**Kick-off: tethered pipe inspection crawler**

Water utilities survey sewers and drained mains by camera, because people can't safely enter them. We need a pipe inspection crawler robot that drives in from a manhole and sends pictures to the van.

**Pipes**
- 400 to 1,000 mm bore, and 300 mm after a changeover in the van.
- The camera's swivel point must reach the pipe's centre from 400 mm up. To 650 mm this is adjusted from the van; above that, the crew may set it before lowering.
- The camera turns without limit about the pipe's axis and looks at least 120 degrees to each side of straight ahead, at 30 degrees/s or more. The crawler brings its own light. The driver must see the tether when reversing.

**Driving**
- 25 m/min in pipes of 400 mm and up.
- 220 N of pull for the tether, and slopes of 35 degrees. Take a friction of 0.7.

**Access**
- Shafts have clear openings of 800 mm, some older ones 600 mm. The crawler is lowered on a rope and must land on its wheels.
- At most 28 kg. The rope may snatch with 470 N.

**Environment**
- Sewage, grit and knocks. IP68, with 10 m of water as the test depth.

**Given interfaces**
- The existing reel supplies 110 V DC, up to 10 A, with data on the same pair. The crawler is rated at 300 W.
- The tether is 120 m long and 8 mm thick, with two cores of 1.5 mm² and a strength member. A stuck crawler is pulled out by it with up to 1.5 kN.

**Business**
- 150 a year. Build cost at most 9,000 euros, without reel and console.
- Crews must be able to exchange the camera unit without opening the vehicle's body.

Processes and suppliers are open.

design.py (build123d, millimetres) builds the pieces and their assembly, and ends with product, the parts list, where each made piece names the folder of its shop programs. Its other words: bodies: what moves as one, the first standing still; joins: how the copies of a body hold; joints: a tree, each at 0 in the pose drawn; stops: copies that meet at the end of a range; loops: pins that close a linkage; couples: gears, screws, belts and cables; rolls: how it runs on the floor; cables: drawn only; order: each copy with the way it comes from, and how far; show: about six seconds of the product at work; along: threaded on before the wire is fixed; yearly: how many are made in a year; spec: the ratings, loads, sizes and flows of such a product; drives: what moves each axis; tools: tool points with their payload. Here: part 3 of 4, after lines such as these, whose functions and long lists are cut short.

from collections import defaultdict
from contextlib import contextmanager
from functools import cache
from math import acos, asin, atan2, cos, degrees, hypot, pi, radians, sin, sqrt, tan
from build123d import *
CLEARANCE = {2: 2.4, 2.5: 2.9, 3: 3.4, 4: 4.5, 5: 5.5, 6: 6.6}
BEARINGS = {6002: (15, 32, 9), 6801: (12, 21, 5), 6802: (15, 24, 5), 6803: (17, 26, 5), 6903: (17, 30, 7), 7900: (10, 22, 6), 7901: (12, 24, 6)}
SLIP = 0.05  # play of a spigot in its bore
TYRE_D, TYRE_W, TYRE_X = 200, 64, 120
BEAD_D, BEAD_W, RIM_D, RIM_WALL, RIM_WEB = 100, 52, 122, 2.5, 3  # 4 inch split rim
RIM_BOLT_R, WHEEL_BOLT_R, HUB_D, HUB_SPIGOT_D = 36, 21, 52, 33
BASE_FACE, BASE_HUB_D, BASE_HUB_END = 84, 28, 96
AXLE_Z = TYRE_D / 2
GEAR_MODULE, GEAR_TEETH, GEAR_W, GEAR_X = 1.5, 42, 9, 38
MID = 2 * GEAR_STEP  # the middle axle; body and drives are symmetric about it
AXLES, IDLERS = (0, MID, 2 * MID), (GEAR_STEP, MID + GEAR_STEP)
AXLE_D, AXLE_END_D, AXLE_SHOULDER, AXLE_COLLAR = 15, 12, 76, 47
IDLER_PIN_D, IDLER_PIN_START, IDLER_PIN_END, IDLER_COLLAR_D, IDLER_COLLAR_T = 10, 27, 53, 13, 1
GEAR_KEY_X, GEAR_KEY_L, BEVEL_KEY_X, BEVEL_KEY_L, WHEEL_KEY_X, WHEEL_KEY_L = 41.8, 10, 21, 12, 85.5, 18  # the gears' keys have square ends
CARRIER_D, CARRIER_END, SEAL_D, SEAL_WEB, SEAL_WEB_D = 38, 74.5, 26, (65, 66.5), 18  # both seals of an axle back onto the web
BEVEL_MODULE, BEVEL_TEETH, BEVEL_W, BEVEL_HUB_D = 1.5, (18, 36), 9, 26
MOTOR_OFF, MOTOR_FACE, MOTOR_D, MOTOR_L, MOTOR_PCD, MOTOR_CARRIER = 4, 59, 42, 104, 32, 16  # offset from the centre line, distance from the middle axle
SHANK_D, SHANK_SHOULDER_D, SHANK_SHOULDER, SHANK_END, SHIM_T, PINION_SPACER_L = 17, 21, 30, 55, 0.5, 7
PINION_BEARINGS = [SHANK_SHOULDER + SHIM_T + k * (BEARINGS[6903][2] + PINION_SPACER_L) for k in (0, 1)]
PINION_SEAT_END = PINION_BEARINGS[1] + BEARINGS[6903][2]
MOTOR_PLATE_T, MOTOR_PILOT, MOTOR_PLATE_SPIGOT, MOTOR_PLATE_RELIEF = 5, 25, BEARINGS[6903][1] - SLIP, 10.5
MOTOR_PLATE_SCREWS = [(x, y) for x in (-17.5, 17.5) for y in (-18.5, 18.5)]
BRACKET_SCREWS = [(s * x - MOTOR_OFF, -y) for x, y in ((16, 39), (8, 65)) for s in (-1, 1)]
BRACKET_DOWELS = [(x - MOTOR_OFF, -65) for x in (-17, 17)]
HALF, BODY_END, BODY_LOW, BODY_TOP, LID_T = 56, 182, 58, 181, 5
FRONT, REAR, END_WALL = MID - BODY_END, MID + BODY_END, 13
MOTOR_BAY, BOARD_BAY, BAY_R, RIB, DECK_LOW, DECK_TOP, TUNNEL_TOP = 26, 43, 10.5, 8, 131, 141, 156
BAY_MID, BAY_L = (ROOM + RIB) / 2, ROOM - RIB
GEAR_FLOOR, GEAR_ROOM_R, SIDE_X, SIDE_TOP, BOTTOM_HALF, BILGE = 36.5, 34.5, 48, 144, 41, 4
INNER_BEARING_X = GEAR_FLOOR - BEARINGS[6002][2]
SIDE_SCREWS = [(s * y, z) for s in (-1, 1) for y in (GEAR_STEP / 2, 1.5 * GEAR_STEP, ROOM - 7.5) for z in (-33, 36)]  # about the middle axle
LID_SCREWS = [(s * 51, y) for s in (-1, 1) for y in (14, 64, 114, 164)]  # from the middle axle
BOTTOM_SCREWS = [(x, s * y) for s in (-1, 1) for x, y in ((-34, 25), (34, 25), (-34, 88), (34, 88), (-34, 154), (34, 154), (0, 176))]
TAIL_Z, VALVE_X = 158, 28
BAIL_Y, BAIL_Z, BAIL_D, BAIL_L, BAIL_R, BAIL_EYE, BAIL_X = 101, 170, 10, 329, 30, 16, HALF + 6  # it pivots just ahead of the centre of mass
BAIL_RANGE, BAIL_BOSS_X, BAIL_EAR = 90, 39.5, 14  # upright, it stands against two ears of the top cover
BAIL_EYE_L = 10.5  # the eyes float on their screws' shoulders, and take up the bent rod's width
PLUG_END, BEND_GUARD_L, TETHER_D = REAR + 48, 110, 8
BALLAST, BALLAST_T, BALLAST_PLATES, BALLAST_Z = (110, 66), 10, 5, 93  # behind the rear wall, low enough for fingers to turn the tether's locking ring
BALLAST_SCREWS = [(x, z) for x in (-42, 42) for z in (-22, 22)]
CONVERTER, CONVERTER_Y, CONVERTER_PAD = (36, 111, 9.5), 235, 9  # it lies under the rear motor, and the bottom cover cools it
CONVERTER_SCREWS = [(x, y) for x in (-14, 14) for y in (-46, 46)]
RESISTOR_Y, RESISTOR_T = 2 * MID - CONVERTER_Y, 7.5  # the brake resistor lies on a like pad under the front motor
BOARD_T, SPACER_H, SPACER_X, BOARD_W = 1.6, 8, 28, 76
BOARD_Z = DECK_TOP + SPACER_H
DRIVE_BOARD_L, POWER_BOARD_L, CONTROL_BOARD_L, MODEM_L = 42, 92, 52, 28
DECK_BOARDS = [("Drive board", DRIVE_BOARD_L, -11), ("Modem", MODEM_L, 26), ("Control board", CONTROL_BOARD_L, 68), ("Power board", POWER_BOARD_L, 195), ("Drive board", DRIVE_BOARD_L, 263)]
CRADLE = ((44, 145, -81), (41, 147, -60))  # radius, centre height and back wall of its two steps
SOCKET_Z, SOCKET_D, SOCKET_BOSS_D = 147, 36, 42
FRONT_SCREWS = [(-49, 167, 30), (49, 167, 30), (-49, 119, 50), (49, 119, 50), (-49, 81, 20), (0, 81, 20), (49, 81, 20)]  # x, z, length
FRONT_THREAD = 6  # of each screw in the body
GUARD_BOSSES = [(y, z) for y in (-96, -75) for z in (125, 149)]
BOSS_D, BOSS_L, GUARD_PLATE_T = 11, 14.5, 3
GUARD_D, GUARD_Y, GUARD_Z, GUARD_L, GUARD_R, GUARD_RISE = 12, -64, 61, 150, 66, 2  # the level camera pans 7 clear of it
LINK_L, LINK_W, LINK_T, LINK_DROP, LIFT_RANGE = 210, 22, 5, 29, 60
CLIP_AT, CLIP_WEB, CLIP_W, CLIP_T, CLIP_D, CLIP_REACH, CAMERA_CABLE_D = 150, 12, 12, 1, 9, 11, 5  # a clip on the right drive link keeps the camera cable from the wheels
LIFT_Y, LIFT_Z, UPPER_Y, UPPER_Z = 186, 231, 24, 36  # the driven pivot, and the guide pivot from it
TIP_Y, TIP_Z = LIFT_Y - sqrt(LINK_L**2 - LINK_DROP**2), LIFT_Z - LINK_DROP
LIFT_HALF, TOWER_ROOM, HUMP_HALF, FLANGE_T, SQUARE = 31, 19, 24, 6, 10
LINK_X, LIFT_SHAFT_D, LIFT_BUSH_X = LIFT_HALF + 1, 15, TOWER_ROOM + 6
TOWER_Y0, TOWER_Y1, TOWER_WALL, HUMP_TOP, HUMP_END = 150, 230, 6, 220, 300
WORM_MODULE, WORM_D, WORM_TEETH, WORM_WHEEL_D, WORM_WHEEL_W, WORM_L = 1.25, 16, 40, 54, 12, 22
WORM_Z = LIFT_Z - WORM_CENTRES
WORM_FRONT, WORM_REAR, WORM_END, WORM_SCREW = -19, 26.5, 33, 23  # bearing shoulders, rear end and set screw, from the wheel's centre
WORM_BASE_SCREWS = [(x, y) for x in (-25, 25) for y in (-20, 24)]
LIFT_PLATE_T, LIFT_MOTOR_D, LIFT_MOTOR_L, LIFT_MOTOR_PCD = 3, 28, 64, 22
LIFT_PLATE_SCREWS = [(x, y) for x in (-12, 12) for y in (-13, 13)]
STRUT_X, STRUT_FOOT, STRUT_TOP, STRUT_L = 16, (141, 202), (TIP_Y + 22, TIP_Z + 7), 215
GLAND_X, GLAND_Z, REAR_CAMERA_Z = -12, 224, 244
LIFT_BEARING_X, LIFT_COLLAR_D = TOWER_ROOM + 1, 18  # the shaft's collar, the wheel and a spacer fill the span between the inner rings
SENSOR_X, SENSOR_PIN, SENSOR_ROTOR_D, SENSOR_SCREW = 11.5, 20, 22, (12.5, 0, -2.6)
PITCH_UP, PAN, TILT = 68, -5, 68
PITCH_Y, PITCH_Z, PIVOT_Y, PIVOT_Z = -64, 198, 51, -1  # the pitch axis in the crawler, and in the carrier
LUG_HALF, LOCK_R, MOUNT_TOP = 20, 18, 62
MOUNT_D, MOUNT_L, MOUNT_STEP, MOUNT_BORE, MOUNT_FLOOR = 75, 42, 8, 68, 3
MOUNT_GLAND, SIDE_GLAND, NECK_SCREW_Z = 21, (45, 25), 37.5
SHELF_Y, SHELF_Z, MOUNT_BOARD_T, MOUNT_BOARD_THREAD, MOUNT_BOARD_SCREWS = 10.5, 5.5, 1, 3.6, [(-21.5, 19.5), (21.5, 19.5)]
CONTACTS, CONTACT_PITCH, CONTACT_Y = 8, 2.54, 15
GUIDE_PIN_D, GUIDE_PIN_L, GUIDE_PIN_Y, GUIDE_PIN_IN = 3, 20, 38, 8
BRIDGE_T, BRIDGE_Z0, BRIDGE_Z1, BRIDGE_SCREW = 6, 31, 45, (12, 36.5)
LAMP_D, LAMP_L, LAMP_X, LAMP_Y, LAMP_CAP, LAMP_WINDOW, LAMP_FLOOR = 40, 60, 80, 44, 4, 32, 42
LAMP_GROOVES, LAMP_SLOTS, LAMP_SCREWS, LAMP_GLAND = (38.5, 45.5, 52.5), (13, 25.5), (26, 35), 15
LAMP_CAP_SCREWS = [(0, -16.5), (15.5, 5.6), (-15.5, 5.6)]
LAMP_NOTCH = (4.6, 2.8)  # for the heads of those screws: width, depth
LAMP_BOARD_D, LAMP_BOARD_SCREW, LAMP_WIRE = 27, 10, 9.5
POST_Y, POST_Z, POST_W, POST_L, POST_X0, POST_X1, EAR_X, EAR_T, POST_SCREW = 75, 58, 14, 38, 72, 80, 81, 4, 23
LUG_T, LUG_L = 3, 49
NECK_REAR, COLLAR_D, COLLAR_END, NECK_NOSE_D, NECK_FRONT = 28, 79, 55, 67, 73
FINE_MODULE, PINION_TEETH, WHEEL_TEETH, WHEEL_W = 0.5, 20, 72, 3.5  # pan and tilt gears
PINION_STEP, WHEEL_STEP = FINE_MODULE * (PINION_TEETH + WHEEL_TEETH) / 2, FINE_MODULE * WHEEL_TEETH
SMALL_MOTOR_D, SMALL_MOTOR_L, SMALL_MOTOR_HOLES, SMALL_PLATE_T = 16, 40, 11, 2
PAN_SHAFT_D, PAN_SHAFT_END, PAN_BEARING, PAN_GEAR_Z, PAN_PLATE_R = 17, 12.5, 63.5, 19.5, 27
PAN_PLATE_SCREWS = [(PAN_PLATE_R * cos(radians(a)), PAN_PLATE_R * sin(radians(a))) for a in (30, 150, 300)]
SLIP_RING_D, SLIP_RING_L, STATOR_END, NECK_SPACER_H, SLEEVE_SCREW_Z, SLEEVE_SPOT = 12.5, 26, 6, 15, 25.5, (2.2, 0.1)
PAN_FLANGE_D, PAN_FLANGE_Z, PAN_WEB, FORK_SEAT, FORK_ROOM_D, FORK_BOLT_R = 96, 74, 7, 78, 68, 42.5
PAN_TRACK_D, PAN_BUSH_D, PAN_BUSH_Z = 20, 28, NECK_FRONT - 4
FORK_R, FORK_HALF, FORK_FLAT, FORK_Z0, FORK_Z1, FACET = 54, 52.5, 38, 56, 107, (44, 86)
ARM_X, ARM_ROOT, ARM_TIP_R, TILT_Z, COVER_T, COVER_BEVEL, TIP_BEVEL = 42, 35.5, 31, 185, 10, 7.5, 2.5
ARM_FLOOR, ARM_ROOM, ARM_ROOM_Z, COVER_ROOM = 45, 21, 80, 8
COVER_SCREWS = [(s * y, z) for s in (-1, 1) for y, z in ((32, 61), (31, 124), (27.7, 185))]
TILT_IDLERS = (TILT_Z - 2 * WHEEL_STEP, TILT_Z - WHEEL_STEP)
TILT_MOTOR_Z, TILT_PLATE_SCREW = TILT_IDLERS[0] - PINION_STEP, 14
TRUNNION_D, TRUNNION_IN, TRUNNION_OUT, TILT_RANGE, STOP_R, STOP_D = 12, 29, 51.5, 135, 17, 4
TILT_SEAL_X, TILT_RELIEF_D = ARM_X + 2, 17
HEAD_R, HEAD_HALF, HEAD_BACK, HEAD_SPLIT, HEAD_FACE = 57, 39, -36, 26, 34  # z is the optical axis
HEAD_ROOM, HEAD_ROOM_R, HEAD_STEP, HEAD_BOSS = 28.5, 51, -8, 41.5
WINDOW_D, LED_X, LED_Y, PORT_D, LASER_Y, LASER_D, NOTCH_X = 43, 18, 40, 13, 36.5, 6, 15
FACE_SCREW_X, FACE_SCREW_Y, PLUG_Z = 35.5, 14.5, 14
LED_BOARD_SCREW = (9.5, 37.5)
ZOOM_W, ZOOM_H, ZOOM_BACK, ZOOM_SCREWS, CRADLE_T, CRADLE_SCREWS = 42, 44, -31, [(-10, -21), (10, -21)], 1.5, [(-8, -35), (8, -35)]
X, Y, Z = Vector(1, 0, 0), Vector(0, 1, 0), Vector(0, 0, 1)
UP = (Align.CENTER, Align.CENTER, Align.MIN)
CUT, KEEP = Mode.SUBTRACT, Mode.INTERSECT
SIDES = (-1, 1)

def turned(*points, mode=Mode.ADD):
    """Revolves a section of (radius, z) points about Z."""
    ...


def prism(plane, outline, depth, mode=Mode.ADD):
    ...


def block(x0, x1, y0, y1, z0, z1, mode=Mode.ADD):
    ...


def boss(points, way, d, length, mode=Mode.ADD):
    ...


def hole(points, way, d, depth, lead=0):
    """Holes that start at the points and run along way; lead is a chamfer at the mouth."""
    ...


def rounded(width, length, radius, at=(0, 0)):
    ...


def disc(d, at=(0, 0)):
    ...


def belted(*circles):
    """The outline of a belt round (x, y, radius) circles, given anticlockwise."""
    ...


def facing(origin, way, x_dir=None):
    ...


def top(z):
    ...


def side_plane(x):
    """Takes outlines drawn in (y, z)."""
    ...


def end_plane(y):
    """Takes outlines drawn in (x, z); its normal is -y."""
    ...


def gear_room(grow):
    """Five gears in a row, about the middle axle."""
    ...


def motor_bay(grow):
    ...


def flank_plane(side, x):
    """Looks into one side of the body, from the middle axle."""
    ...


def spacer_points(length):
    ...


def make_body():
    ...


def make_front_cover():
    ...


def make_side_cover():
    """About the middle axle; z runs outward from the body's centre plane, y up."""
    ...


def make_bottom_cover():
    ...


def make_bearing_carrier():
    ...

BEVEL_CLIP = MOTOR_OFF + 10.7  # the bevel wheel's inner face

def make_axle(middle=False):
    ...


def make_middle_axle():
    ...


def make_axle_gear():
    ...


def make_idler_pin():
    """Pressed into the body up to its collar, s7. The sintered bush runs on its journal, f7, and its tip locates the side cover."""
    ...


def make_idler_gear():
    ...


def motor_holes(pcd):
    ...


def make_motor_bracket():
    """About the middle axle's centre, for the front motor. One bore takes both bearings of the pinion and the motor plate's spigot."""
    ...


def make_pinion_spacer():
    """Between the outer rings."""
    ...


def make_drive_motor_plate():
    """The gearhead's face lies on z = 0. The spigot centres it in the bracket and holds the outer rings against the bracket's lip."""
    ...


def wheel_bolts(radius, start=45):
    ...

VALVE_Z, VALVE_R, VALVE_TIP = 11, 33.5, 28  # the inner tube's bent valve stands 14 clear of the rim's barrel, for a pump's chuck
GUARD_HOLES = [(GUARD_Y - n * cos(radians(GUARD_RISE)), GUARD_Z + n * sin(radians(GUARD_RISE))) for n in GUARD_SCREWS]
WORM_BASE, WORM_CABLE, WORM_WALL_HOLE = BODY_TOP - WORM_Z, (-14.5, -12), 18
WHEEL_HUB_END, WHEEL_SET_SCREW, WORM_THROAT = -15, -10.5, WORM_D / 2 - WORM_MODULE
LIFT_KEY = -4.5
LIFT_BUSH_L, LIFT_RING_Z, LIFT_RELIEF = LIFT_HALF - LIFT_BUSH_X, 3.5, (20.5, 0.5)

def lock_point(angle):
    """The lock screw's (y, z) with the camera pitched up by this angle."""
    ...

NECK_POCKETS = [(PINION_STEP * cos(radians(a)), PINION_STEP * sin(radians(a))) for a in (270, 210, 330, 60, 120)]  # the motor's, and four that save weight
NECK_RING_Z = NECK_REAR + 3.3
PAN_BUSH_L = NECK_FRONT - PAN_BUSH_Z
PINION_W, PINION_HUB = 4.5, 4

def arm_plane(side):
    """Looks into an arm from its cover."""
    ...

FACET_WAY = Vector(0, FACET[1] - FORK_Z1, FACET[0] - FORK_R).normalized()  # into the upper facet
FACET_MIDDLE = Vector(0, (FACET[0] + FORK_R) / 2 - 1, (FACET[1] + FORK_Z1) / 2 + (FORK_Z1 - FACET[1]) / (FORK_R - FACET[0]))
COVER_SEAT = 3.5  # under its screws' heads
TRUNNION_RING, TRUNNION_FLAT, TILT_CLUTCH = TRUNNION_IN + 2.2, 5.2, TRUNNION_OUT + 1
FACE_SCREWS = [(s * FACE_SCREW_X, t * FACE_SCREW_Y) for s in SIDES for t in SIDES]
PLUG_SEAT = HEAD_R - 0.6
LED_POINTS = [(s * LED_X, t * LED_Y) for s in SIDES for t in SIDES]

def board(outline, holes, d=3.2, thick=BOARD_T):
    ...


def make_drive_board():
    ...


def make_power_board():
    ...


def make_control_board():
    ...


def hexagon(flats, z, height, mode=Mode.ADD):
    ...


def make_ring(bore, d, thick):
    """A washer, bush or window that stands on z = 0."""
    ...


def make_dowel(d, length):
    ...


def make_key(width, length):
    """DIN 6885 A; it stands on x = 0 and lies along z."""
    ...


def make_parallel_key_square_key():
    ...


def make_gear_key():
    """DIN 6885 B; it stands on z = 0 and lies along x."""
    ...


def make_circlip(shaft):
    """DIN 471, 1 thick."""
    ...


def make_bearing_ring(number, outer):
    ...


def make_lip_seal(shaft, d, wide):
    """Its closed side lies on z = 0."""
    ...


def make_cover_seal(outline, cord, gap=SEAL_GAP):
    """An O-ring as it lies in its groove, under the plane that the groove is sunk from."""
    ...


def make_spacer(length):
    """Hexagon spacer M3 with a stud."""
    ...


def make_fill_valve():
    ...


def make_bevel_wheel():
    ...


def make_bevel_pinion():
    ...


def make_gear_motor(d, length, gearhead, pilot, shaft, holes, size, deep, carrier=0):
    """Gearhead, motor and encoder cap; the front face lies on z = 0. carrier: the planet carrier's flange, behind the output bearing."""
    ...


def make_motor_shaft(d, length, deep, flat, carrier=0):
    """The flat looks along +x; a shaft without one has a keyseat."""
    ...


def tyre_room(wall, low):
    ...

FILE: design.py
def make_inner_tube():
    bead = BEAD_D / 2
    with BuildPart() as tube:
        revolve(Plane.XZ * (tyre_room(0.2, bead + 0.1) - tyre_room(1.4, bead + 1.3)), Axis.Z)
        with BuildLine(Plane.XZ) as stem:
            FilletPolyline((bead + 0.5, VALVE_Z), (VALVE_R, VALVE_Z), (VALVE_R, VALVE_TIP - 1), radius=5)
        sweep(Plane(origin=(bead + 0.5, 0, VALVE_Z), z_dir=-X) * disc(7), path=stem.wire())
        boss([(VALVE_R, 0, VALVE_TIP)], -Z, 9.5, 10)  # the cap, on a Schrader thread 8V1
    return tube.part


STRUT_EYE, STRUT_TUBE = 16, 102


def strut_eye(x, way):
    with Locations((x, 0, 0)):
        Cylinder(6, 6)
    block(x, x + way * (STRUT_EYE - 3), -4.8, 4.8, -3, 3)
    boss([(x + way * (STRUT_EYE - 3), 0, 0)], way * X, 10.8, 3)
    hole([(x, 0, -3)], Z, 6.1, 6)


def make_gas_spring_tube():
    with BuildPart() as tube:
        boss([(STRUT_EYE, 0, 0)], X, 15, STRUT_TUBE)
        fillet(tube.edges().filter_by(GeomType.CIRCLE), 2)
        hole([(STRUT_EYE + STRUT_TUBE, 0, 0)], -X, 6.2, STRUT_TUBE - 6)
        strut_eye(0, 1)
    return tube.part


def make_gas_spring_rod():
    with BuildPart() as rod:
        boss([(-STRUT_EYE, 0, 0)], -X, 6, STRUT_TUBE - 7)
        strut_eye(0, -1)
    return rod.part


def make_lift_sensor():
    with BuildPart() as case:
        prism(top(0), belted((0, 0, 15), (SENSOR_PIN, 0, 4)), 7)
        hole([(0, 0, 0)], Z, SENSOR_ROTOR_D + 0.2, 7)
        hole([(SENSOR_PIN, 0, 0)], Z, 3, 7)
    return case.part


def make_lift_sensor_rotor():
    bore, r = LIFT_COLLAR_D / 2 + 0.02, SENSOR_ROTOR_D / 2
    with BuildPart() as rotor:
        turned((bore, -5), (SENSOR_SCREW[0], -5), (SENSOR_SCREW[0], -0.5), (r, -0.5), (r, 7), (bore, 7))
        hole([SENSOR_SCREW], -X, 2, 4)
    return rotor.part

def make_slip_ring():
    with BuildPart() as capsule:
        turned((2.6, 0), (SLIP_RING_D / 2 - 0.02, 0), (SLIP_RING_D / 2 - 0.02, SLIP_RING_L), (0, SLIP_RING_L), (0, 20), (2.6, 20))
    return capsule.part


def make_zoom_block():
    with BuildPart() as zoom:
        prism(top(ZOOM_BACK), rounded(ZOOM_W, ZOOM_H, 2), 38)
        turned((0, 0), (18, 0), (18, HEAD_SPLIT + 3), (15, HEAD_SPLIT + 3), (13, HEAD_SPLIT + 1), (0, HEAD_SPLIT + 2))
        hole([(x, -ZOOM_H / 2, w) for x, w in ZOOM_SCREWS], Y, 2, 5)
    return zoom.part


def make_reflector():
    with BuildPart() as reflector:
        high = LAMP_L - 7 - LAMP_FLOOR - BOARD_T
        turned((3.4, 0), (4.4, 0), (7.2, 2.8), (11, 6), (13.9, high - 0.8), (13.9, high), (13.2, high), (10.3, 6.5), (6.5, 3.3))
    return reflector.part


def make_rear_camera():
    with BuildPart() as pod:
        turned((0, -6), (8, -6), (8, 0), (14, 0), (15, 1), (15, 27), (13.5, 28.5), (6, 28.5), (6, 27), (0, 27))
        hole([(s * 10, 0, 28.5) for s in SIDES], -Z, 5, 1.2)
    return pod.part


def make_accessory_socket():
    """A port for the bench, with the camera pitched up; in the pipe it stays capped. A plug grounds the middle pin, and that locks the lift out."""
    with BuildPart() as socket:
        turned((0, -8), (10, -8), (10, 0), (SOCKET_D / 2 - 0.5, 0), (SOCKET_D / 2 - 0.5, 2.5), (8, 2.5), (8, -2), (0, -2))
        boss([(x, y, -2) for x, y in [(0, 0), *wheel_bolts(4.5)]], Z, 1.6, 4)
    return socket.part


def make_socket_cap():
    """It covers the socket's pins, and its bead is squeezed in the cup."""
    with BuildPart() as cap:
        turned((6, -1.9), (7.7, -1.9), (8.45, -0.8), (8.45, 1), (8, 1.7), (8, 2.5), (11, 2.5), (11, 3.7), (10.4, 4.3), (0, 4.3), (0, 2.5), (6, 2.5))
    return cap.part


def chassis_module(wide, long, high):
    """It lies along y on its base plate; four ledges take its screws."""
    prism(top(0), rounded(wide, long, 2), high)
    for x, y in CONVERTER_SCREWS:
        block(x - 4, x + 4, y - 4, y + 4, 2.5, high, CUT)
    hole([(x, y, 0) for x, y in CONVERTER_SCREWS], Z, CLEARANCE[2.5], high)


def make_converter():
    with BuildPart() as module:
        chassis_module(*CONVERTER)
    return module.part


def make_brake_resistor():
    with BuildPart() as resistor:
        chassis_module(*CONVERTER[:2], RESISTOR_T)
    return resistor.part


def make_contact_block():
    """As fitted: the neck board has pushed its pins in by 0.6."""
    high = NECK_REAR - SMALL_PLATE_T - NECK_SPACER_H - BOARD_T - SHELF_Z - MOUNT_BOARD_T
    with BuildPart() as contacts:
        Box(CONTACTS * CONTACT_PITCH, CONTACT_PITCH, 2.2, align=UP)
        with GridLocations(CONTACT_PITCH, 0, CONTACTS, 1):
            Cylinder(0.53, high, align=UP)
        chamfer(contacts.edges().group_by(Axis.Z)[-1], 0.25)
    return contacts.part


def make_tail_socket():
    with BuildPart() as socket:
        turned((0, -END_WALL - 3), (9, -END_WALL - 3), (9, -END_WALL), (12, -END_WALL), (12, 16), (8, 16), (8, 4), (0, 4))
        hexagon(30, 0, 4)
    return socket.part


def make_tail_plug():
    """Locking ring, body and the spigot for the bend guard."""
    end = PLUG_END - REAR
    with BuildPart() as plug:
        turned((0, 5), (7.9, 5), (7.9, 16), (12, 16), (12, 6), (16, 6), (17, 7), (17, 25), (16, 26), (13, 26), (13, end), (9, end), (9, end + 20), (0, end + 20))
        with PolarLocations(17.6, 12):
            with Locations((0, 0, 16)):
                Cylinder(1.8, 20, mode=CUT)
    return plug.part


def make_modem():
    with BuildPart() as modem:
        board(rounded(BOARD_W, MODEM_L, 2), spacer_points(MODEM_L))
        block(-24, 4, -10, 10, BOARD_T, 6)
        block(8, 24, -8, 8, BOARD_T, 12)
    return modem.part


# Where each copy lies, what it moves with, and the order of assembly
PLACES, BODIES, JOINS, ORDER = defaultdict(list), defaultdict(list), [], []
JOINTS, COUPLES, LOOPS, DRIVES, WHEELS = [], [], [], [], []
SCREW_KINDS = {"cap": ("Cap screw", "ISO4762"), "button": ("Button screw", "ISO7380"), "sunk": ("Countersunk screw", "ISO10642"), "set": ("Set screw", "ISO4026")}
STANDARD, STEPS, HERE = {}, [ORDER], Location()


def spot(frame, *point):
    return (frame * Pos(*point)).position


def along(frame, way):
    return spot(frame, way) - frame.position


def put(piece, at, body="frame"):
    PLACES[piece].append(at)
    BODIES[body].append(f"{piece}-{len(PLACES[piece])}")
    return BODIES[body][-1]


def step(names, way=None, travel=0, **more):
    STEPS[-1].append({"put": names, **({"from": way, "travel": travel} if way else {}), **more})


def fit(piece, at, body="frame", way=None, travel=0, **joins):
    """Puts one copy in a step of its own; press="Body-1" and the like join it."""
    name = put(piece, at, body)
    step([name], way, travel)
    JOINS.extend([name, other, how] for how, other in joins.items())
    return name


@contextmanager
def aside(group, way=None, travel=0, **more):
    """What is fitted inside is built on the bench, and then goes on as one."""
    STEPS.append([])
    yield
    steps = STEPS.pop()
    STEPS[-1].append({"group": group, "steps": steps})
    step(["@" + group], way, travel, **more)


def screws(kind, size, length, frame, points, way, body="frame", black=False):
    """Screws that bear at the points of a frame and point along way; all go in with medium thread locker."""
    title, standard = SCREW_KINDS[kind]
    piece = f"{'Black cap screw' if black else title} M{size}x{length}"
    STANDARD[piece] = {"bought": f"{standard} M{size}x{length}", "material": "stainless steel 304", "finish": "blackened steel" if black else "stainless steel"}
    names = [put(piece, frame * facing(p, -way), body) for p in points]
    step(names, along(frame, -way), length + 12)
    return names


def bearing(number, at, housing, bodies, way, travel):
    outer, inner = put(f"Bearing {number} outer ring", at, bodies[0]), put(f"Bearing {number} inner ring", at, bodies[1])
    step([outer, inner], way, travel)
    JOINS.append([outer, housing, "press"])
    return inner


def hinge(name, on, moves, at, axis, **more):
    JOINTS.append({"name": name, "type": "hinge", "on": on, "moves": moves, "at": at, "axis": axis, **more})


def geared(follows, drive, ratio, *between):
    COUPLES.append({"follows": follows, "drive": drive, "ratio": ratio, "between": between})


def on_axle(side, y, x_dir=-Z):
    return facing((0, y, AXLE_Z), side * X, x_dir)


SIDE_NAMES, AXLE_NAMES = {-1: "right", 1: "left"}, ("front", "middle", "rear")  # as the crawler looks


def place_gear_train(s):
    side, out, axles, gears = SIDE_NAMES[s], s * X, [], []
    for y, which in zip(AXLES, AXLE_NAMES):
        at, body = on_axle(s, y), f"{side} {which} axle"
        inner = bearing(6002, at * Pos(0, 0, INNER_BEARING_X), "Body-1", ("frame", body), out, 40)
        with aside(body, out, 60):
            axles.append(fit("Middle axle" if y == MID else "Axle", at, body, press=inner))
            fit("Key 5x5x10", at * facing((AXLE_D / 2 - 3, 0, GEAR_KEY_X), X, Z), body, -Z, 10)
            gears.append(fit("Axle gear", at, body, -out, 45))
        hinge(body, "frame", body, (out * GEAR_X) + (0, y, AXLE_Z), X)
    at, body = on_axle(s, MID), f"{side} middle axle"
    step([put("Key 5x5x12", at * facing((AXLE_D / 2 - 3, 0, BEVEL_KEY_X), X, Z), body)], path=[-3 * out, -50 * Z])
    wheel = put("Bevel wheel", at * Pos(0, 0, MOTOR_OFF), body)
    step([wheel], path=[-16 * out, -80 * Z])
    step([put("Circlip", at * Pos(0, 0, BEVEL_CLIP - 1.05), body)], path=[-5 * out, -60 * Z])
    for y, which, gear in zip(IDLERS, AXLE_NAMES[::2], gears[::2]):
        at, idler = on_axle(s, y, Y), f"{side} {which} idler"
        fit("Idler pin", at, "frame", out, 40, press="Body-1")
        with aside(idler, out, 30):
            name = fit("Idler gear", at, idler)
            fit("Idler bush", at * Pos(0, 0, GEAR_FLOOR + IDLER_COLLAR_T + 0.25), idler, out, 15, press=name)
        hinge(idler, "frame", idler, (out * GEAR_X) + (0, y, AXLE_Z), X)
        geared(idler, f"{side} {which} axle", -1, name, gear)
        geared(*((body, idler, -1, gears[1], name) if y < MID else (idler, body, -1, name, gears[1])))
    fit("Side cover seal", Location(flank_plane(s, SIDE_X)), "frame", out, 60)
    at = on_axle(s, MID, s * Y)
    with aside(f"{side} side cover", out, 60):
        cover = fit("Side cover", at)
        for y, which, axle in zip(AXLES, AXLE_NAMES, axles):
            seat = on_axle(s, y)
            carrier = fit("Bearing carrier", seat, "frame", -out, 35, glue=cover)
            fit("Axle seal", seat * facing((0, 0, SEAL_WEB[0]), -Z), "frame", -out, 22, press=carrier)  # keeps the gas in
            JOINS.append([bearing(6002, seat * Pos(0, 0, SIDE_X + 0.05), carrier, ("frame", f"{side} {which} axle"), -out, 15), axle, "press"])
            fit("Axle seal", seat * Pos(0, 0, SEAL_WEB[1]), "frame", out, 20, press=carrier)  # keeps the water out; both are packed with grease
    screws("sunk", 4, 16, at, [(x, y, HALF) for x, y in SIDE_SCREWS], -Z)
    return wheel


def place_drive(s, wheel):
    side = SIDE_NAMES[s]
    body, home = f"{side} drive motor", Pos(0, MID, AXLE_Z) * Rot(0, 0, 0 if s < 0 else 180)
    face, apex = home * facing((-MOTOR_OFF, -MOTOR_FACE, 0), Y, Z), home * facing((-MOTOR_OFF, 0, 0), -Y, -Z)
    plate, inward = home * facing((-MOTOR_OFF, -MOTOR_FACE, 0), Y, X), along(home, Y)
    with aside(body, path=[along(home, MOTOR_OFF * X), -90 * Z]):  # it goes up between the two wheels, then sideways into mesh
        bracket = fit("Motor bracket", home)
        rings = [bearing(6903, apex * Pos(0, 0, PINION_BEARINGS[0]), bracket, ("frame", body), -inward, 45)]
        with aside(f"{side} bevel pinion", inward, 35):  # a tube in the open bore backs the inner ring
            pinion = fit("Bevel pinion", apex, body)
            fit("Pinion shim", apex * Pos(0, 0, SHANK_SHOULDER), body, -inward, 30)  # shims moved from one pack to the other set the backlash
        fit("Pinion spacer", apex * Pos(0, 0, PINION_BEARINGS[1] - PINION_SPACER_L), "frame", -inward, 40)
        rings.append(bearing(6903, apex * Pos(0, 0, PINION_BEARINGS[1]), bracket, ("frame", body), -inward, 30))  # pressed on both rings, with pinion and bracket backed
        JOINS.extend([ring, pinion, "press"] for ring in rings)
        fit("Pinion shim", apex * Pos(0, 0, PINION_SEAT_END), body, -inward, 25)
        fit("Pinion circlip", apex * Pos(0, 0, PINION_SEAT_END + SHIM_T + 0.05), body, -inward, 25)
        with aside(f"{side} motor on its plate", -inward, 45):
            fit("Drive motor plate", plate)
            motor = [put("Drive motor", face), put("Drive motor shaft", face, body)]
            step(motor, -inward, 35)
            screws("sunk", 4, 10, plate, [(x, y, MOTOR_PLATE_T) for x, y in motor_holes(MOTOR_PCD)], -Z)
            fit("Key 3x3x14", face * Pos(3.2, 0, 17), body, Z, 10)
        screws("cap", 4, 12, plate, [(x, y, 0) for x, y in MOTOR_PLATE_SCREWS], Z)
    for x, y in BRACKET_DOWELS:
        fit("Bracket dowel", home * facing((x, y, DECK_TOP - AXLE_Z), -Z), "frame", Z, 60, press="Body-1")  # m6
    screws("cap", 4, 16, home, [(x, y, DECK_TOP - AXLE_Z) for x, y in BRACKET_SCREWS], -Z)
    hinge(body, "frame", body, face.position, Y)
    geared(body, f"{side} middle axle", -BEVEL_TEETH[1] / BEVEL_TEETH[0], pinion, wheel)
    DRIVES.append({"joint": f"{side} front axle", "by": motor, "rated": 12.5, "peak": 25, "speed": 312})  # shared by the three axles of a side


def place_body():
    fit("Body", HERE)
    for s, wheel in [(s, place_gear_train(s)) for s in SIDES]:
        place_drive(s, wheel)
    fit("Bottom cover seal", Pos(0, MID, BODY_LOW + LID_T), "frame", -Z, 15)
    with aside("bottom cover", -Z, 25):
        fit("Bottom cover", Pos(0, MID, BODY_LOW))
        for piece, middle in (("Converter", CONVERTER_Y), ("Brake resistor", RESISTOR_Y)):
            at = Pos(0, middle, BODY_LOW + CONVERTER_PAD)
            fit(piece, at, "frame", Z, 15)  # on thermal paste; its leads are fed up into the bay above it
            screws("cap", 2.5, 8, at, [(x, y, 2.5) for x, y in CONVERTER_SCREWS], -Z)
    screws("sunk", 4, 12, HERE, [(x, MID + y, BODY_LOW) for x, y in BOTTOM_SCREWS], Z)
    for piece, length, middle in DECK_BOARDS:
        at = Pos(0, middle, BOARD_Z) * Rot(0, 0, 180 if middle > 2 * MID else 0)
        step([put("Spacer M3x8", at * Pos(x, y, -SPACER_H)) for x, y in spacer_points(length)], Z, 50)
        fit(piece, at, "frame", Z, 40)
        screws("button", 3, 6, at, [(x, y, BOARD_T) for x, y in spacer_points(length)], -Z)
    fit("Tail socket", facing((0, REAR, TAIL_Z), Y, X), "frame", Y, 25)
    fit("Fill valve", facing((VALVE_X, REAR, TAIL_Z), Y, X), "frame", Y, 15)
    with aside("front cover", -Y, 20):
        fit("Front cover", HERE)
        socket = fit("Accessory socket", facing((0, CRADLE[1][2] + 3.5, SOCKET_Z), -Y), "frame", -Y, 60)
        fit("Socket cap", facing((0, CRADLE[1][2] + 3.5, SOCKET_Z), -Y), "frame", -Y, 60, press=socket)
        fit("Front cover seal", Location(end_plane(FRONT)), "frame", Y, 15)
    for length in (20, 30, 50):
        screws("cap", 4, length, HERE, [(x, FRONT + FRONT_THREAD - n, z) for x, z, n in FRONT_SCREWS if n == length], Y, black=True)
    for end in SIDES:
        fit("Lid seal", facing((0, MID + end * BAY_MID, BODY_TOP), -Z, X), "frame", Z, 15)
    fit("Top cover", Pos(0, MID, BODY_TOP), "frame", Z, 15)
    screws("sunk", 4, 12, HERE, [(x, MID - y, BODY_TOP + LID_T) for x, y in LID_SCREWS], -Z)
    for s in SIDES:
        fit("Lift buffer", Pos(s * (LIFT_HALF - 5.5), TIP_Y, BODY_TOP + LID_T), "frame", Z, 10, glue="Top cover-1")


LINK_WAY = Vector(0, TIP_Y - LIFT_Y, -LINK_DROP) / LINK_L
LINK_UP = Vector(0, LINK_WAY.Z, -LINK_WAY.Y)
LIFT_AT, UPPER = Vector(0, LIFT_Y, LIFT_Z), Vector(0, UPPER_Y, UPPER_Z)
CLIP = facing(LIFT_AT + CLIP_AT * LINK_WAY + (BOSS_L - LINK_X) * X, X, LINK_WAY)


def place_lift_drive():
    shaft_at, wheel_at, home = facing(LIFT_AT, X, LINK_UP), facing(LIFT_AT, X, -LINK_UP), Pos(0, LIFT_Y, WORM_Z)
    worm_at = home * facing((0, 0, 0), Y, Z) * Rot(0, 0, -WORM_TEETH * degrees(atan2(LINK_DROP, LIFT_Y - TIP_Y)))
    plate_at = home * facing((0, WORM_END, 0), Y, X)
    face = plate_at * facing((0, 0, LIFT_PLATE_T), -Z, X)
    with aside("lift drive", Z, 20):
        housing = fit("Lift housing", HERE)
        rotor_at = wheel_at * Pos(0, 0, SENSOR_X)
        sensor = [put("Lift sensor", facing(rotor_at.position, X, Z)), put("Lift sensor rotor", rotor_at, "drive links")]
        step(sensor, -Z, 90)
        fit("Sensor pin", facing(LIFT_AT + (LIFT_HALF, 0, SENSOR_PIN), -X), "frame", X, 25, press=housing)  # m6, with sealing compound
        JOINS.append(["Sensor pin-1", sensor[0], "press"])  # it only keeps the case from turning, and is a push fit there
        wheel = fit("Worm wheel", wheel_at, "drive links", -Z, 90)
        with aside("lift shaft", -X, 80):
            shaft = fit("Lift shaft", shaft_at, "drive links")
            fit("Key 5x5x16", shaft_at * Pos(4.5, 0, LIFT_KEY), "drive links", LINK_UP, 10)
        fit("Lift spacer", wheel_at * Pos(0, 0, WORM_WHEEL_W / 2), "drive links", X, 45)
        screws("set", 4, 5, wheel_at, [(12.5, 0, WHEEL_SET_SCREW)], -X, "drive links")  # with the wheel against the collar
        screws("set", 2, 5, rotor_at, [SENSOR_SCREW], -X, "drive links")
        for s in SIDES:
            at = facing(LIFT_AT, s * X)
            JOINS.append([bearing(6802, at * Pos(0, 0, LIFT_BEARING_X), housing, ("frame", "drive links"), s * X, 25), shaft, "press"])
            with aside(f"{SIDE_NAMES[s]} lift seal", s * X, 20):
                fit("Lift seal bush", at * Pos(0, 0, LIFT_BUSH_X), glue=housing)
                fit("Lift seal", at * Pos(0, 0, LIFT_BUSH_X + LIFT_RING_Z), "frame", s * X, 8)
        with aside("worm drive", -Z, 60):
            bracket = fit("Worm bracket", home)
            for s in SIDES:
                fit("Cable bush", home * facing((s * WORM_CABLE[0], WORM_CABLE[1], WORM_BASE - 6), -Z), "frame", -Z, 10, press=bracket)
            front = bearing(7900, worm_at * Pos(0, 0, WORM_FRONT - BEARINGS[7900][2]), bracket, ("frame", "worm"), Y, 65)  # the two face each other, and each takes the thrust one way
            worm = fit("Worm", worm_at, "worm", Y, 65, press=front)
            JOINS.append([bearing(7901, worm_at * Pos(0, 0, WORM_REAR), bracket, ("frame", "worm"), Y, 12), worm, "press"])
            fit("Bearing shim", worm_at * Pos(0, 0, WORM_END - 0.5), "frame", Y, 10)  # the plate bears on the outer ring only
            with aside("lift motor", Y, 25):
                fit("Lift motor plate", plate_at)
                motor = [put("Lift motor", face), put("Lift motor shaft", worm_at * facing((0, 0, WORM_END + LIFT_PLATE_T), -Z, X), "worm")]
                step(motor, Y, 25)
                screws("sunk", 3, 6, plate_at, [(x, y, 0) for x, y in wheel_bolts(LIFT_MOTOR_PCD / 2, 0)], Z)
            screws("cap", 3, 8, plate_at, [(x, y, LIFT_PLATE_T) for x, y in LIFT_PLATE_SCREWS], -Z)
            screws("set", 4, 4, worm_at, [(6.5, 0, WORM_SCREW)], -X, "worm")
        screws("cap", 4, 14, home, [(x, y, WORM_BASE - 6) for x, y in WORM_BASE_SCREWS], Z)
        fit("Cable gland M12", facing((GLAND_X, TOWER_Y0, GLAND_Z), -Y, X), "frame", -Y, 15)
        fit("Rear camera", facing((0, TOWER_Y1, REAR_CAMERA_Z), Y, X), "frame", Y, 15)
    screws("cap", 4, 12, HERE, [(x, MID + y, BODY_TOP + FLANGE_T) for x, y in LID_SCREWS], -Z)
    hinge("lift", "frame", "drive links", LIFT_AT, -X, range=[0, LIFT_RANGE])
    hinge("worm", "frame", "worm", home.position, Y)
    geared("worm", "lift", WORM_TEETH, worm, wheel)
    DRIVES.append({"joint": "lift", "by": motor, "rated": 16, "peak": 30, "speed": 6})


def place_lift_links():
    tip = LIFT_AT + LINK_L * LINK_WAY
    fit("Lift head", HERE, "lift head", Z, 30)
    for s in SIDES:
        out, guide = s * X, f"{SIDE_NAMES[s]} guide link"
        fit("Pitch bush", facing((s * LIFT_HALF, PITCH_Y, PITCH_Z), out), "lift head", out, 15, press="Lift head-1")
        for piece, body, rear, ends in (("Drive link", "drive links", LIFT_AT, (LINK_L,)), ("Guide link", guide, LIFT_AT + UPPER, (0, LINK_L))):
            at = facing(rear + LINK_X * out, out, LINK_WAY)
            with aside(f"{SIDE_NAMES[s]} {piece.lower()}", out, 15):
                link = fit(piece, at, body)
                for x in ends:
                    fit("Link bush", at * facing((x, 0, 0), -Z), body, -out, 10, press=link)
                if (piece, s) == ("Drive link", -1):  # the cable is laid into the clip, which a boss holds in line with the gland
                    fit("Guard boss", CLIP * Pos(0, 0, -BOSS_L), body, X, 10)
                    fit("Cable clip", CLIP, body, X, 10)
                    screws("cap", 5, 20, CLIP, [(0, 0, CLIP_T)], -Z, body)
            for x in ends:
                fit("Link screw", at * Pos(x, 0, LIFT_HALF - LINK_X), "lift head" if x else "frame", out, 25)
        end = facing(LIFT_AT + (LINK_X + LINK_T) * out, out)
        fit("End washer", end, "drive links", out, 10)
        screws("cap", 5, 12, end, [(0, 0, 1.2)], -Z, "drive links")
        hinge(guide, "frame", guide, LIFT_AT + UPPER + LINK_X * out, -X)
        LOOPS.append({"between": [guide, "lift head"], "at": tip + UPPER + LINK_X * out, "axis": X})
    hinge("lift head", "drive links", "lift head", tip, -X)
    foot, eye = Vector(STRUT_X, *STRUT_FOOT), Vector(STRUT_X, *STRUT_TOP)
    way, length = (eye - foot).normalized(), (eye - foot).length
    step([put("Gas spring tube", facing(foot, X, way), "gas spring tube"), put("Gas spring rod", facing(eye, X, way), "gas spring rod")], path=[-14 * X, 90 * Z])
    fit("Gas spring screw", facing(foot + 4 * X, -X), "frame", -X, 25)
    fit("Gas spring screw", facing(eye + (4 + SLIP) * X, -X), "lift head", -X, 22)
    hinge("gas spring", "frame", "gas spring tube", foot, -X)
    JOINTS.append({"name": "gas spring rod", "type": "slide", "on": "gas spring tube", "moves": "gas spring rod", "at": eye, "axis": way, "range": [0, round(STRUT_L - length)]})
    LOOPS.append({"between": ["gas spring rod", "lift head"], "at": eye, "axis": X})


NECK = Pos(0, PITCH_Y, PITCH_Z) * Rot(90 - PITCH_UP, 0, 0) * Pos(0, -PIVOT_Y, -PIVOT_Z)
FORK = NECK * Rot(0, 0, PAN)
HEAD = FORK * Pos(0, 0, TILT_Z) * Rot(TILT, 0, 0)
HALF_TOOTH = 180 / PINION_TEETH


def on_neck(z, way=Z):
    return NECK * facing((0, 0, z), way, X)


def place_small_motor(plate, plate_at, face, pinion_at, bodies):
    """The motor on its plate, with its pinion; returns the motor's two copies and the pinion."""
    out = along(face, Z)
    fit(plate, plate_at, bodies[0])
    motor = [put("Camera motor", face, bodies[0]), put("Camera motor shaft", facing(face.position, out, along(pinion_at, X)), bodies[1])]
    step(motor, -out, 20)
    screws("cap", 2, 5, face, [(s * SMALL_MOTOR_HOLES / 2, 0, SMALL_PLATE_T) for s in SIDES], -Z, bodies[0])
    pinion = fit("Pinion", pinion_at, bodies[1], out, 15)
    screws("set", 2, 3, pinion_at, [(4, 0, -PINION_HUB / 2)], -X, bodies[1])
    return motor, pinion


def place_head():
    ahead = along(HEAD, Z)
    with aside("zoom block", ahead, 70):
        fit("Zoom cradle", HEAD, "head")
        fit("Zoom block", HEAD, "head", along(HEAD, Y), 10)
        screws("cap", 2, 5, HEAD, [(x, -ZOOM_H / 2 - CRADLE_T, w) for x, w in ZOOM_SCREWS], Y, "head")
    screws("button", 3, 6, HEAD, [(x, y, HEAD_STEP + CRADLE_T) for x, y in CRADLE_SCREWS], -Z, "head")
    fit("Face seal", HEAD * facing((0, 0, HEAD_SPLIT), -Z, X), "head", ahead, 10)
    with aside("face plate", ahead, 20):
        plate = fit("Face plate", HEAD, "head")
        fit("Lens window", HEAD * Pos(0, 0, HEAD_FACE - 3.2), "head", ahead, 10, glue=plate)
        for x, y in LED_POINTS:
            fit("LED window", HEAD * Pos(x, y, HEAD_FACE - 2.2), "head", ahead, 10, glue=plate)
        for turn in (0, 180):
            at = HEAD * Rot(0, 0, turn) * Pos(0, 0, HEAD_SPLIT - BOARD_T)
            fit("Laser", at * facing((0, LASER_Y, HEAD_FACE - HEAD_SPLIT + BOARD_T - 0.5), -Z), "head", ahead, 20, glue=plate)
            fit("LED board", at, "head", -ahead, 15)
            screws("cap", 2.5, 6, at, [(s * LED_BOARD_SCREW[0], LED_BOARD_SCREW[1], 0) for s in SIDES], Z, "head")
    screws("cap", 3, 10, HEAD, [(x, y, HEAD_FACE - 3.2) for x, y in FACE_SCREWS], -Z, "head")
    fit("Purge plug", HEAD * facing((0, PLUG_SEAT, PLUG_Z), Y), "head", along(HEAD, Y), 10)

def place_fork():
    across, front = along(FORK, X), along(FORK, Z)
    arm = lambda s, x, z: FORK * facing((s * x, 0, z), s * X, Z)
    fork = fit("Fork", FORK, "fork")
    fit("Fill valve", FORK * facing(FACET_MIDDLE, -FACET_WAY), "fork", along(FORK, -FACET_WAY), 15)
    shell = fit("Head shell", HEAD, "head", front, 110)
    for s, piece in ((-1, "Wire trunnion"), (1, "Drive trunnion")):
        out, at = s * across, HEAD * facing((0, 0, 0), s * X, Z)
        fit("Tilt seal", arm(s, TILT_SEAL_X, TILT_Z), "fork", out, 15)
        with aside(piece.lower(), out, 35):  # a sleeve on the outer ring presses it into the fork
            trunnion = fit(piece, at, "head")
            JOINS.append([bearing(6801, at * Pos(0, 0, TRUNNION_OUT - 5), fork, ("fork", "head"), -out, 30), trunnion, "press"])
            fit("Trunnion O-ring", at * Pos(0, 0, TRUNNION_RING), "head", -out, 8)
        screws("set", 3, 8, HEAD, [(s * FACE_SCREW_X, 0, TRUNNION_FLAT + 8)], -Z, "head")
    fit("Stop pin", arm(-1, HEAD_HALF + 0.4, TILT_Z - STOP_R), "fork", -across, 20, press=fork)  # m6, with sealing compound
    face = FORK * facing((ARM_FLOOR, 0, TILT_MOTOR_Z), X, Y)
    with aside("tilt motor", across, 55):
        motor, pinion = place_small_motor("Tilt motor plate", face, face, arm(1, FORK_HALF + 0.6, TILT_MOTOR_Z) * Rot(0, 0, HALF_TOOTH), ("fork", "tilt motor"))
    screws("button", 3, 8, face, [(s * TILT_PLATE_SCREW, 0, SMALL_PLATE_T) for s in SIDES], -Z, "fork")
    fit("Tilt friction washer", arm(1, TILT_CLUTCH, TILT_Z), "head", across, 12)
    driver, joint = fit("Tilt gear", arm(1, TILT_CLUTCH + 0.5, TILT_Z), "tilt gear", across, 12), "tilt"
    fit("Tilt clutch spring", arm(1, TILT_CLUTCH + 0.5 + WHEEL_W, TILT_Z), "head", across, 10)
    fit("Tilt clutch nut", arm(1, TILT_CLUTCH + 1.2 + WHEEL_W, TILT_Z), "head", across, 10)  # set to slip at 1 N m, and locked with compound
    for body, z, turn in (("upper tilt idler", TILT_IDLERS[1], 180 / WHEEL_TEETH), ("lower tilt idler", TILT_IDLERS[0], 0)):
        idler = fit("Tilt idler", arm(1, FORK_HALF, z) * Rot(0, 0, turn), body, across, 10)
        fit("Idler screw", arm(1, FORK_HALF, z), "fork", across, 15)
        hinge(body, "fork", body, spot(FORK, FORK_HALF, 0, z), across)
        geared(body, joint, -1, idler, driver)
        driver, joint = idler, body
    hinge("tilt motor", "fork", "tilt motor", face.position, across)
    geared("tilt motor", joint, -WHEEL_TEETH / PINION_TEETH, pinion, driver)
    hinge("tilt", "fork", "head", HEAD.position, across, range=[-TILT_RANGE - TILT, TILT_RANGE - TILT])
    hinge("tilt clutch", "head", "tilt gear", spot(FORK, TILT_CLUTCH, 0, TILT_Z), across, holds_by=["Tilt clutch spring-1", "Tilt gear-1"])  # slips when the head is knocked
    DRIVES.append({"joint": "tilt", "by": motor, "rated": 0.75, "peak": 0.9, "speed": 36})
    fit("Camera board", CAMERA_BOARD_AT, "fork", -across, 10)
    screws("button", 3, 6, CAMERA_BOARD_AT, [(0, s * WHEEL_STEP / 2, BOARD_T) for s in SIDES], -Z, "fork")
    place_head()  # its leads are threaded through the trunnion, and their contacts are then loaded into the plug
    fit("Fork seal", FORK * Pos(0, 0, FORK_SEAT), "fork", -front, 35)
    with aside("pan shaft", -front, 35):  # the slip ring's lead is drawn through the open fork to the camera board as the shaft goes on
        shaft = fit("Pan shaft", FORK, "fork")
        ring = [put("Slip ring", on_neck(PAN_SHAFT_END), "fork"), put("Slip ring stator", on_neck(STATOR_END), "carrier")]
        step(ring, -front, 35)
        JOINS.append([ring[0], shaft, "glue"])
    screws("sunk", 3, 10, FORK, [(x, y, PAN_FLANGE_Z) for x, y in wheel_bolts(FORK_BOLT_R)], Z, "fork")
    for s in SIDES:  # every lead is plugged in by now
        at = FORK * facing((s * FORK_HALF, 0, 0), s * X, s * Y)
        fit("Arm cover seal", FORK * Location(arm_plane(s)), "fork", s * across, 15)
        fit("Arm cover", at, "fork", s * across, 15)
        screws("cap", 3, 8, at, [(y, z, COVER_SEAT) for y, z in COVER_SCREWS], -Z, "fork")
    return shaft, ring[1]


CAMERA_BOARD_AT = FORK * facing((-FORK_HALF, 0, sum(TILT_IDLERS) / 2), -X, -Y)
NECK_BOARD_AT = NECK * facing((0, 0, NECK_REAR - SMALL_PLATE_T - NECK_SPACER_H), -Z, -X)


def place_neck(shaft, stator):
    front = along(NECK, Z)
    with aside("neck", -front, 70):
        neck = fit("Neck", NECK, "carrier")
        for z, way in ((PAN_BEARING, front), (NECK_REAR, -front)):
            JOINS.append([bearing(6803, on_neck(z), neck, ("carrier", "fork"), way, 15), shaft, "press"])
        with aside("pan seal", front, 10):
            fit("Pan seal bush", on_neck(PAN_BUSH_Z), "carrier", glue=neck)
            fit("Pan seal", on_neck(PAN_BUSH_Z + PAN_BUSH_L / 2), "carrier", front, 8)
        fit("Neck O-ring", on_neck(NECK_RING_Z), "carrier", -front, 8)
    fit("Clutch sleeve", FORK, "fork", -front, 25)
    screws("set", 2, 3, FORK, [(PAN_SHAFT_D / 2 + 2.7, 0, SLEEVE_SCREW_Z)], -X, "fork")
    plate_z, seat = NECK_REAR - SMALL_PLATE_T, NECK * Pos(*NECK_POCKETS[0])
    with aside("pan motor", -front, 50):
        motor, pinion = place_small_motor("Pan motor plate", NECK * Pos(0, 0, plate_z), seat * facing((0, 0, NECK_REAR), -Z, X),
                                          seat * Pos(0, 0, PAN_GEAR_Z - 0.5) * Rot(0, 0, HALF_TOOTH), ("carrier", "pan motor"))
    fit("Cable bush", NECK * facing((*NECK_POCKETS[1], plate_z), -Z), "carrier", -front, 10, press="Pan motor plate-1")
    step([put("Spacer M3x15", NECK * facing((x, y, plate_z), -Z), "carrier") for x, y in PAN_PLATE_SCREWS], -front, 15)
    fit("Pan friction washer", on_neck(PAN_GEAR_Z + WHEEL_W), "fork", -front, 20)
    gear = fit("Pan gear", on_neck(PAN_GEAR_Z), "pan gear", -front, 20)
    for k in range(3):  # nested
        fit("Pan clutch spring", on_neck(PAN_GEAR_Z - 0.4 * k, -Z), "fork", -front, 15)
    fit("Pan clutch nut", on_neck(PAN_GEAR_Z - 1.35 - 5), "fork", -front, 15)  # set to slip at 1.1 N m, and locked with compound
    fit("Neck board", NECK_BOARD_AT, "carrier", -front, 10, glue=stator)  # with silicone, which gives
    screws("button", 3, 6, NECK_BOARD_AT, [(-x, y, BOARD_T) for x, y in PAN_PLATE_SCREWS], -Z, "carrier")
    hinge("pan", "carrier", "fork", spot(NECK, 0, 0, MOUNT_L), front)
    hinge("pan clutch", "fork", "pan gear", spot(NECK, 0, 0, PAN_GEAR_Z), front, holds_by=["Pan clutch spring-1", gear])
    hinge("pan motor", "carrier", "pan motor", spot(seat, 0, 0, NECK_REAR), front)
    geared("pan motor", "pan", -WHEEL_TEETH / PINION_TEETH, pinion, gear)
    DRIVES.append({"joint": "pan", "by": motor, "rated": 0.8, "peak": 1.0, "speed": 36})


def place_lamp(s):
    at, front = NECK * Pos(s * LAMP_X, LAMP_Y, 0), along(NECK, Z)
    with aside(f"{SIDE_NAMES[s]} lamp", s * X, 50):
        lamp = fit("Lamp housing", at, "carrier")
        fit("Lamp board", at * Pos(0, 0, LAMP_FLOOR), "carrier", front, 25)
        screws("cap", 2.5, 6, at, [(t * LAMP_BOARD_SCREW, 0, LAMP_FLOOR + BOARD_T) for t in SIDES], -Z, "carrier")
        fit("Reflector", at * Pos(0, 0, LAMP_FLOOR + BOARD_T), "carrier", front, 25)
        fit("Lamp window", at * Pos(0, 0, LAMP_L - 7), "carrier", front, 12, glue=lamp)
        with aside(f"{SIDE_NAMES[s]} lamp cap", -front, 12):
            fit("Lamp cap", at, "carrier")
            fit("Lamp O-ring", at * Pos(0, 0, 6.65), "carrier", front, 8)
        screws("cap", 2, 5, at, [(x, y, LAMP_NOTCH[1]) for x, y in LAMP_CAP_SCREWS], Z, "carrier")
        fit("Cable gland M8", at * facing((0, MOUNT_TOP - LAMP_Y, LAMP_GLAND), Y, X), "carrier", along(NECK, Y), 12)
    screws("cap", 4, 12, NECK, [(s * LAMP_X, MOUNT_TOP + BRIDGE_T, z) for z in LAMP_SCREWS], -Y, "carrier")


def place_camera():
    """The camera goes on last, and two screws free it again. It has no leads: those of the mount are plugged into the mount board, and drawn taut through their glands."""
    with aside("carrier", along(NECK, Z), 60):
        mount = fit("Neck mount", NECK, "carrier")
        with aside("mount board", along(NECK, Z), 50):
            pcb = fit("Mount board", on_neck(SHELF_Z), "carrier")
            fit("Contact block", NECK * Pos(0, CONTACT_Y, SHELF_Z + MOUNT_BOARD_T), "carrier", along(NECK, Z), 10, solder=pcb)
        screws("cap", 2, 4, NECK, [(x, y, SHELF_Z + MOUNT_BOARD_T) for x, y in MOUNT_BOARD_SCREWS], -Z, "carrier")
        fit("Guide pin", NECK * Pos(0, GUIDE_PIN_Y, MOUNT_L - GUIDE_PIN_IN), "carrier", along(NECK, Z), 15, press=mount)  # m6
        fit("Cable gland M12", NECK * facing((0, MOUNT_TOP, MOUNT_GLAND), Y, X), "carrier", along(NECK, Y), 12)
    for s in SIDES:
        fit("Pivot screw", facing((s * LUG_HALF, PITCH_Y, PITCH_Z), s * X), "carrier", s * X, 30)
        fit("Cable gland M8", NECK * facing((s * LUG_HALF, *SIDE_GLAND), s * X, Y), "carrier", s * X, 12)
    lock = facing((LIFT_HALF, *lock_point(PITCH_UP)), X)
    washer = fit("Lock washer", lock, "carrier", X, 10)
    screws("cap", 6, 25, lock, [(0, 0, 1.6)], -Z, "carrier")
    # Set by hand: the lock screw clamps one cheek to the lug, and holds 20 N m
    hinge("pitch", "lift head", "carrier", (0, PITCH_Y, PITCH_Z), -X, range=[-PITCH_UP, 0], holds_by=[washer, "Lift head-1"])
    with aside("lamp bridge", along(NECK, Y), 15):
        fit("Lamp bridge", NECK, "carrier")
        for s in SIDES:
            at = NECK * facing((0, POST_Y, POST_Z), s * X, Z)
            fit("Lug post", at, "carrier", along(NECK, Y), 20)
            screws("sunk", 4, 12, at, [(0, 0, EAR_X + EAR_T)], -Z, "carrier")
            fit("Lug plate", at * Pos(0, 0, POST_X1 - LUG_T), "carrier", s * X, 10)
            screws("cap", 4, 8, at, [(POST_SCREW, 0, POST_X1)], -Z, "carrier")
    screws("cap", 5, 16, NECK, [(s * BRIDGE_SCREW[0], MOUNT_TOP + BRIDGE_T, BRIDGE_SCREW[1]) for s in SIDES], -Y, "carrier")
    for s in SIDES:
        place_lamp(s)
    with aside("camera", along(NECK, Z), 110):
        place_neck(*place_fork())
    for s in SIDES:
        screws("sunk", 3, 10, NECK, [(s * MOUNT_D / 2, 0, NECK_SCREW_Z)], -s * X, "carrier")


def place_guard_and_tail():
    with aside("guard", -Y, 70):
        fit("Guard loop", Pos(0, GUARD_Y, GUARD_Z) * Rot(-GUARD_RISE, 0, 0) * Rot(0, 0, 180))
        for s, x in zip(SIDES, (-HALF - BOSS_L - GUARD_PLATE_T, HALF + BOSS_L)):
            fit("Guard plate", Location(side_plane(x)), "frame", Z, 30)
            screws("cap", 4, 14, HERE, [(s * (HALF + BOSS_L), y, z) for y, z in GUARD_HOLES], s * X)
    for s in SIDES:
        for y, z in GUARD_BOSSES:
            fit("Guard boss", facing((s * HALF, y, z), s * X), "frame", Y if y > GUARD_BOSSES[0][0] else -Y, 18)
        screws("button", 5, 25, HERE, [(s * (HALF + BOSS_L + GUARD_PLATE_T), y, z) for y, z in GUARD_BOSSES], -s * X)
    for k in range(BALLAST_PLATES):
        fit("Ballast plate", facing((0, REAR + k * BALLAST_T, BALLAST_Z), Y, X), "frame", Y, 60)
    screws("cap", 6, 60, HERE, [(x, REAR + BALLAST_PLATES * BALLAST_T, BALLAST_Z + z) for x, z in BALLAST_SCREWS], -Y)
    with aside("tether end", Y, 30):
        plug = fit("Tail plug", facing((0, REAR, TAIL_Z), Y, X))
        fit("Bend guard", facing((0, PLUG_END, TAIL_Z), Y, X), "frame", Y, 30, glue=plug)
    with aside("bail", path=[20 * Y, 130 * Z]):
        bail = fit("Bail", Pos(0, BAIL_Y + BAIL_EYE / 2, BAIL_Z), "bail")
        for s in SIDES:
            fit("Bail eye", facing((s * (BAIL_X - BAIL_EYE_L / 2), BAIL_Y, BAIL_Z), s * X), "bail", -Y, 15, weld=bail)  # TIG
    for s in SIDES:
        fit("Pivot screw", facing((s * HALF, BAIL_Y, BAIL_Z), s * X), "frame", s * X, 25)
    hinge("bail", "frame", "bail", (0, BAIL_Y, BAIL_Z), X, range=[0, BAIL_RANGE], holds_by="hand")  # the crawler is lowered on it, and hangs level


def place_wheels(s):
    for y, which in zip(AXLES, AXLE_NAMES):
        at, out, body = on_axle(s, y), s * X, f"{SIDE_NAMES[s]} {which} axle"
        fit("Key 4x4x18", at * Pos(AXLE_END_D / 2 - 2.5, 0, WHEEL_KEY_X), body, -Z, 10)
        with aside(f"{body} base wheel", out, 45):
            wheel = fit("Base wheel", at, body)
            fit("Base tyre", at, body, out, 40, glue=wheel)
        fit("End washer", at * Pos(0, 0, BASE_HUB_END), body, out, 10)
        screws("cap", 5, 10, at, [(0, 0, BASE_HUB_END + 1.2)], -Z, body)
    for y, which in zip(AXLES[::2], AXLE_NAMES[::2]):
        at, out, body = on_axle(s, y), s * X, f"{SIDE_NAMES[s]} {which} axle"
        middle = at * Pos(0, 0, TYRE_X)
        fit("Wheel hub", at, body, out, 25)
        with aside(f"{body} large wheel", out, 50):
            rim = fit("Rim half", middle * Rot(180, 0, 0), body)
            tyre = [put("Tyre", middle, body), put("Inner tube", middle, body)]
            step(tyre, out, 80)
            JOINS.append([tyre[0], rim, "press"])  # the air in the tube presses the beads onto both rim halves
            fit("Rim half", middle, body, out, 50)
            screws("cap", 5, 16, middle, [(x, y, RIM_WEB) for x, y in wheel_bolts(RIM_BOLT_R)], -Z, body)
            step([put("Rim nut", middle * facing((x, y, -RIM_WEB), -Z), body) for x, y in wheel_bolts(RIM_BOLT_R)], -out, 40)
        screws("cap", 5, 45, middle, [(x, y, RIM_WEB) for x, y in wheel_bolts(WHEEL_BOLT_R)], -Z, body)
        WHEELS.append([body, tyre[0]])


place_body()
place_lift_drive()
place_lift_links()
place_camera()
place_guard_and_tail()
for side in SIDES:
    place_wheels(side)


def copies(piece, shape):
    return [shape.moved(at) for at in PLACES[piece]]


if __name__ == "__main__":
    assembly = Compound(children=[
        *copies("Body", make_body()),  # Body
        *copies("Bearing 6002 outer ring", make_bearing_ring(6002, outer=True)),  # Bearing 6002 outer ring
        *copies("Bearing 6002 inner ring", make_bearing_ring(6002, outer=False)),  # Bearing 6002 inner ring
        *copies("Axle", make_axle()),  # Axle
        *copies("Key 5x5x10", make_gear_key()),  # Key 5x5x10
        *copies("Key 5x5x12", make_parallel_key_square_key()),  # Key 5x5x12
        *copies("Axle gear", make_axle_gear()),  # Axle gear
        *copies("Middle axle", make_middle_axle()),  # Middle axle
        *copies("Bevel wheel", make_bevel_wheel()),  # Bevel wheel
        *copies("Circlip", make_circlip(AXLE_D)),  # Circlip
        *copies("Idler pin", make_idler_pin()),  # Idler pin
        *copies("Idler gear", make_idler_gear()),  # Idler gear
        *copies("Idler bush", make_ring(10.04, 14.04, 10)),  # Idler bush
        *copies("Side cover seal", make_cover_seal(gear_room, 2)),  # Side cover seal
        *copies("Side cover", make_side_cover()),  # Side cover
        *copies("Bearing carrier", make_bearing_carrier()),  # Bearing carrier
        *copies("Axle seal", make_lip_seal(AXLE_D, SEAL_D, 7)),  # Axle seal
        *copies("Motor bracket", make_motor_bracket()),  # Motor bracket
        *copies("Bracket dowel", make_dowel(4, 16)),  # Bracket dowel
        *copies("Bearing 6903 outer ring", make_bearing_ring(6903, outer=True)),  # Bearing 6903 outer ring
        *copies("Bearing 6903 inner ring", make_bearing_ring(6903, outer=False)),  # Bearing 6903 inner ring
        *copies("Pinion spacer", make_pinion_spacer()),  # Pinion spacer
        *copies("Pinion shim", make_ring(SHANK_D + 0.1, SHANK_SHOULDER_D, SHIM_T)),  # Pinion shim
        *copies("Pinion circlip", make_circlip(SHANK_D)),  # Pinion circlip
        *copies("Drive motor plate", make_drive_motor_plate()),  # Drive motor plate
        *copies("Drive motor", make_gear_motor(MOTOR_D, MOTOR_L, 42, (MOTOR_PILOT - SLIP, 2.5), 10, motor_holes(MOTOR_PCD), 4, 8, MOTOR_CARRIER)),  # Drive motor
        *copies("Drive motor shaft", make_motor_shaft(10, 26, 8, 0, MOTOR_CARRIER)),  # Drive motor shaft
        *copies("Key 3x3x14", make_key(3, 14)),  # Key 3x3x14
        *copies("Bevel pinion", make_bevel_pinion()),  # Bevel pinion
        *copies("Bottom cover seal", make_cover_seal(motor_bay, 2)),  # Bottom cover seal
        *copies("Bottom cover", make_bottom_cover()),  # Bottom cover
        *copies("Converter", make_converter()),  # Converter
        *copies("Brake resistor", make_brake_resistor()),  # Brake resistor
        *copies("Spacer M3x8", make_spacer(SPACER_H)),  # Spacer M3x8
        *copies("Drive board", make_drive_board()),  # Drive board
        *copies("Modem", make_modem()),  # Modem
        *copies("Control board", make_control_board()),  # Control board
        *copies("Power board", make_power_board()),  # Power board
        *copies("Tail socket", make_tail_socket()),  # Tail socket
        *copies("Fill valve", make_fill_valve()),  # Fill valve
        *copies("Front cover", make_front_cover()),  # Front cover
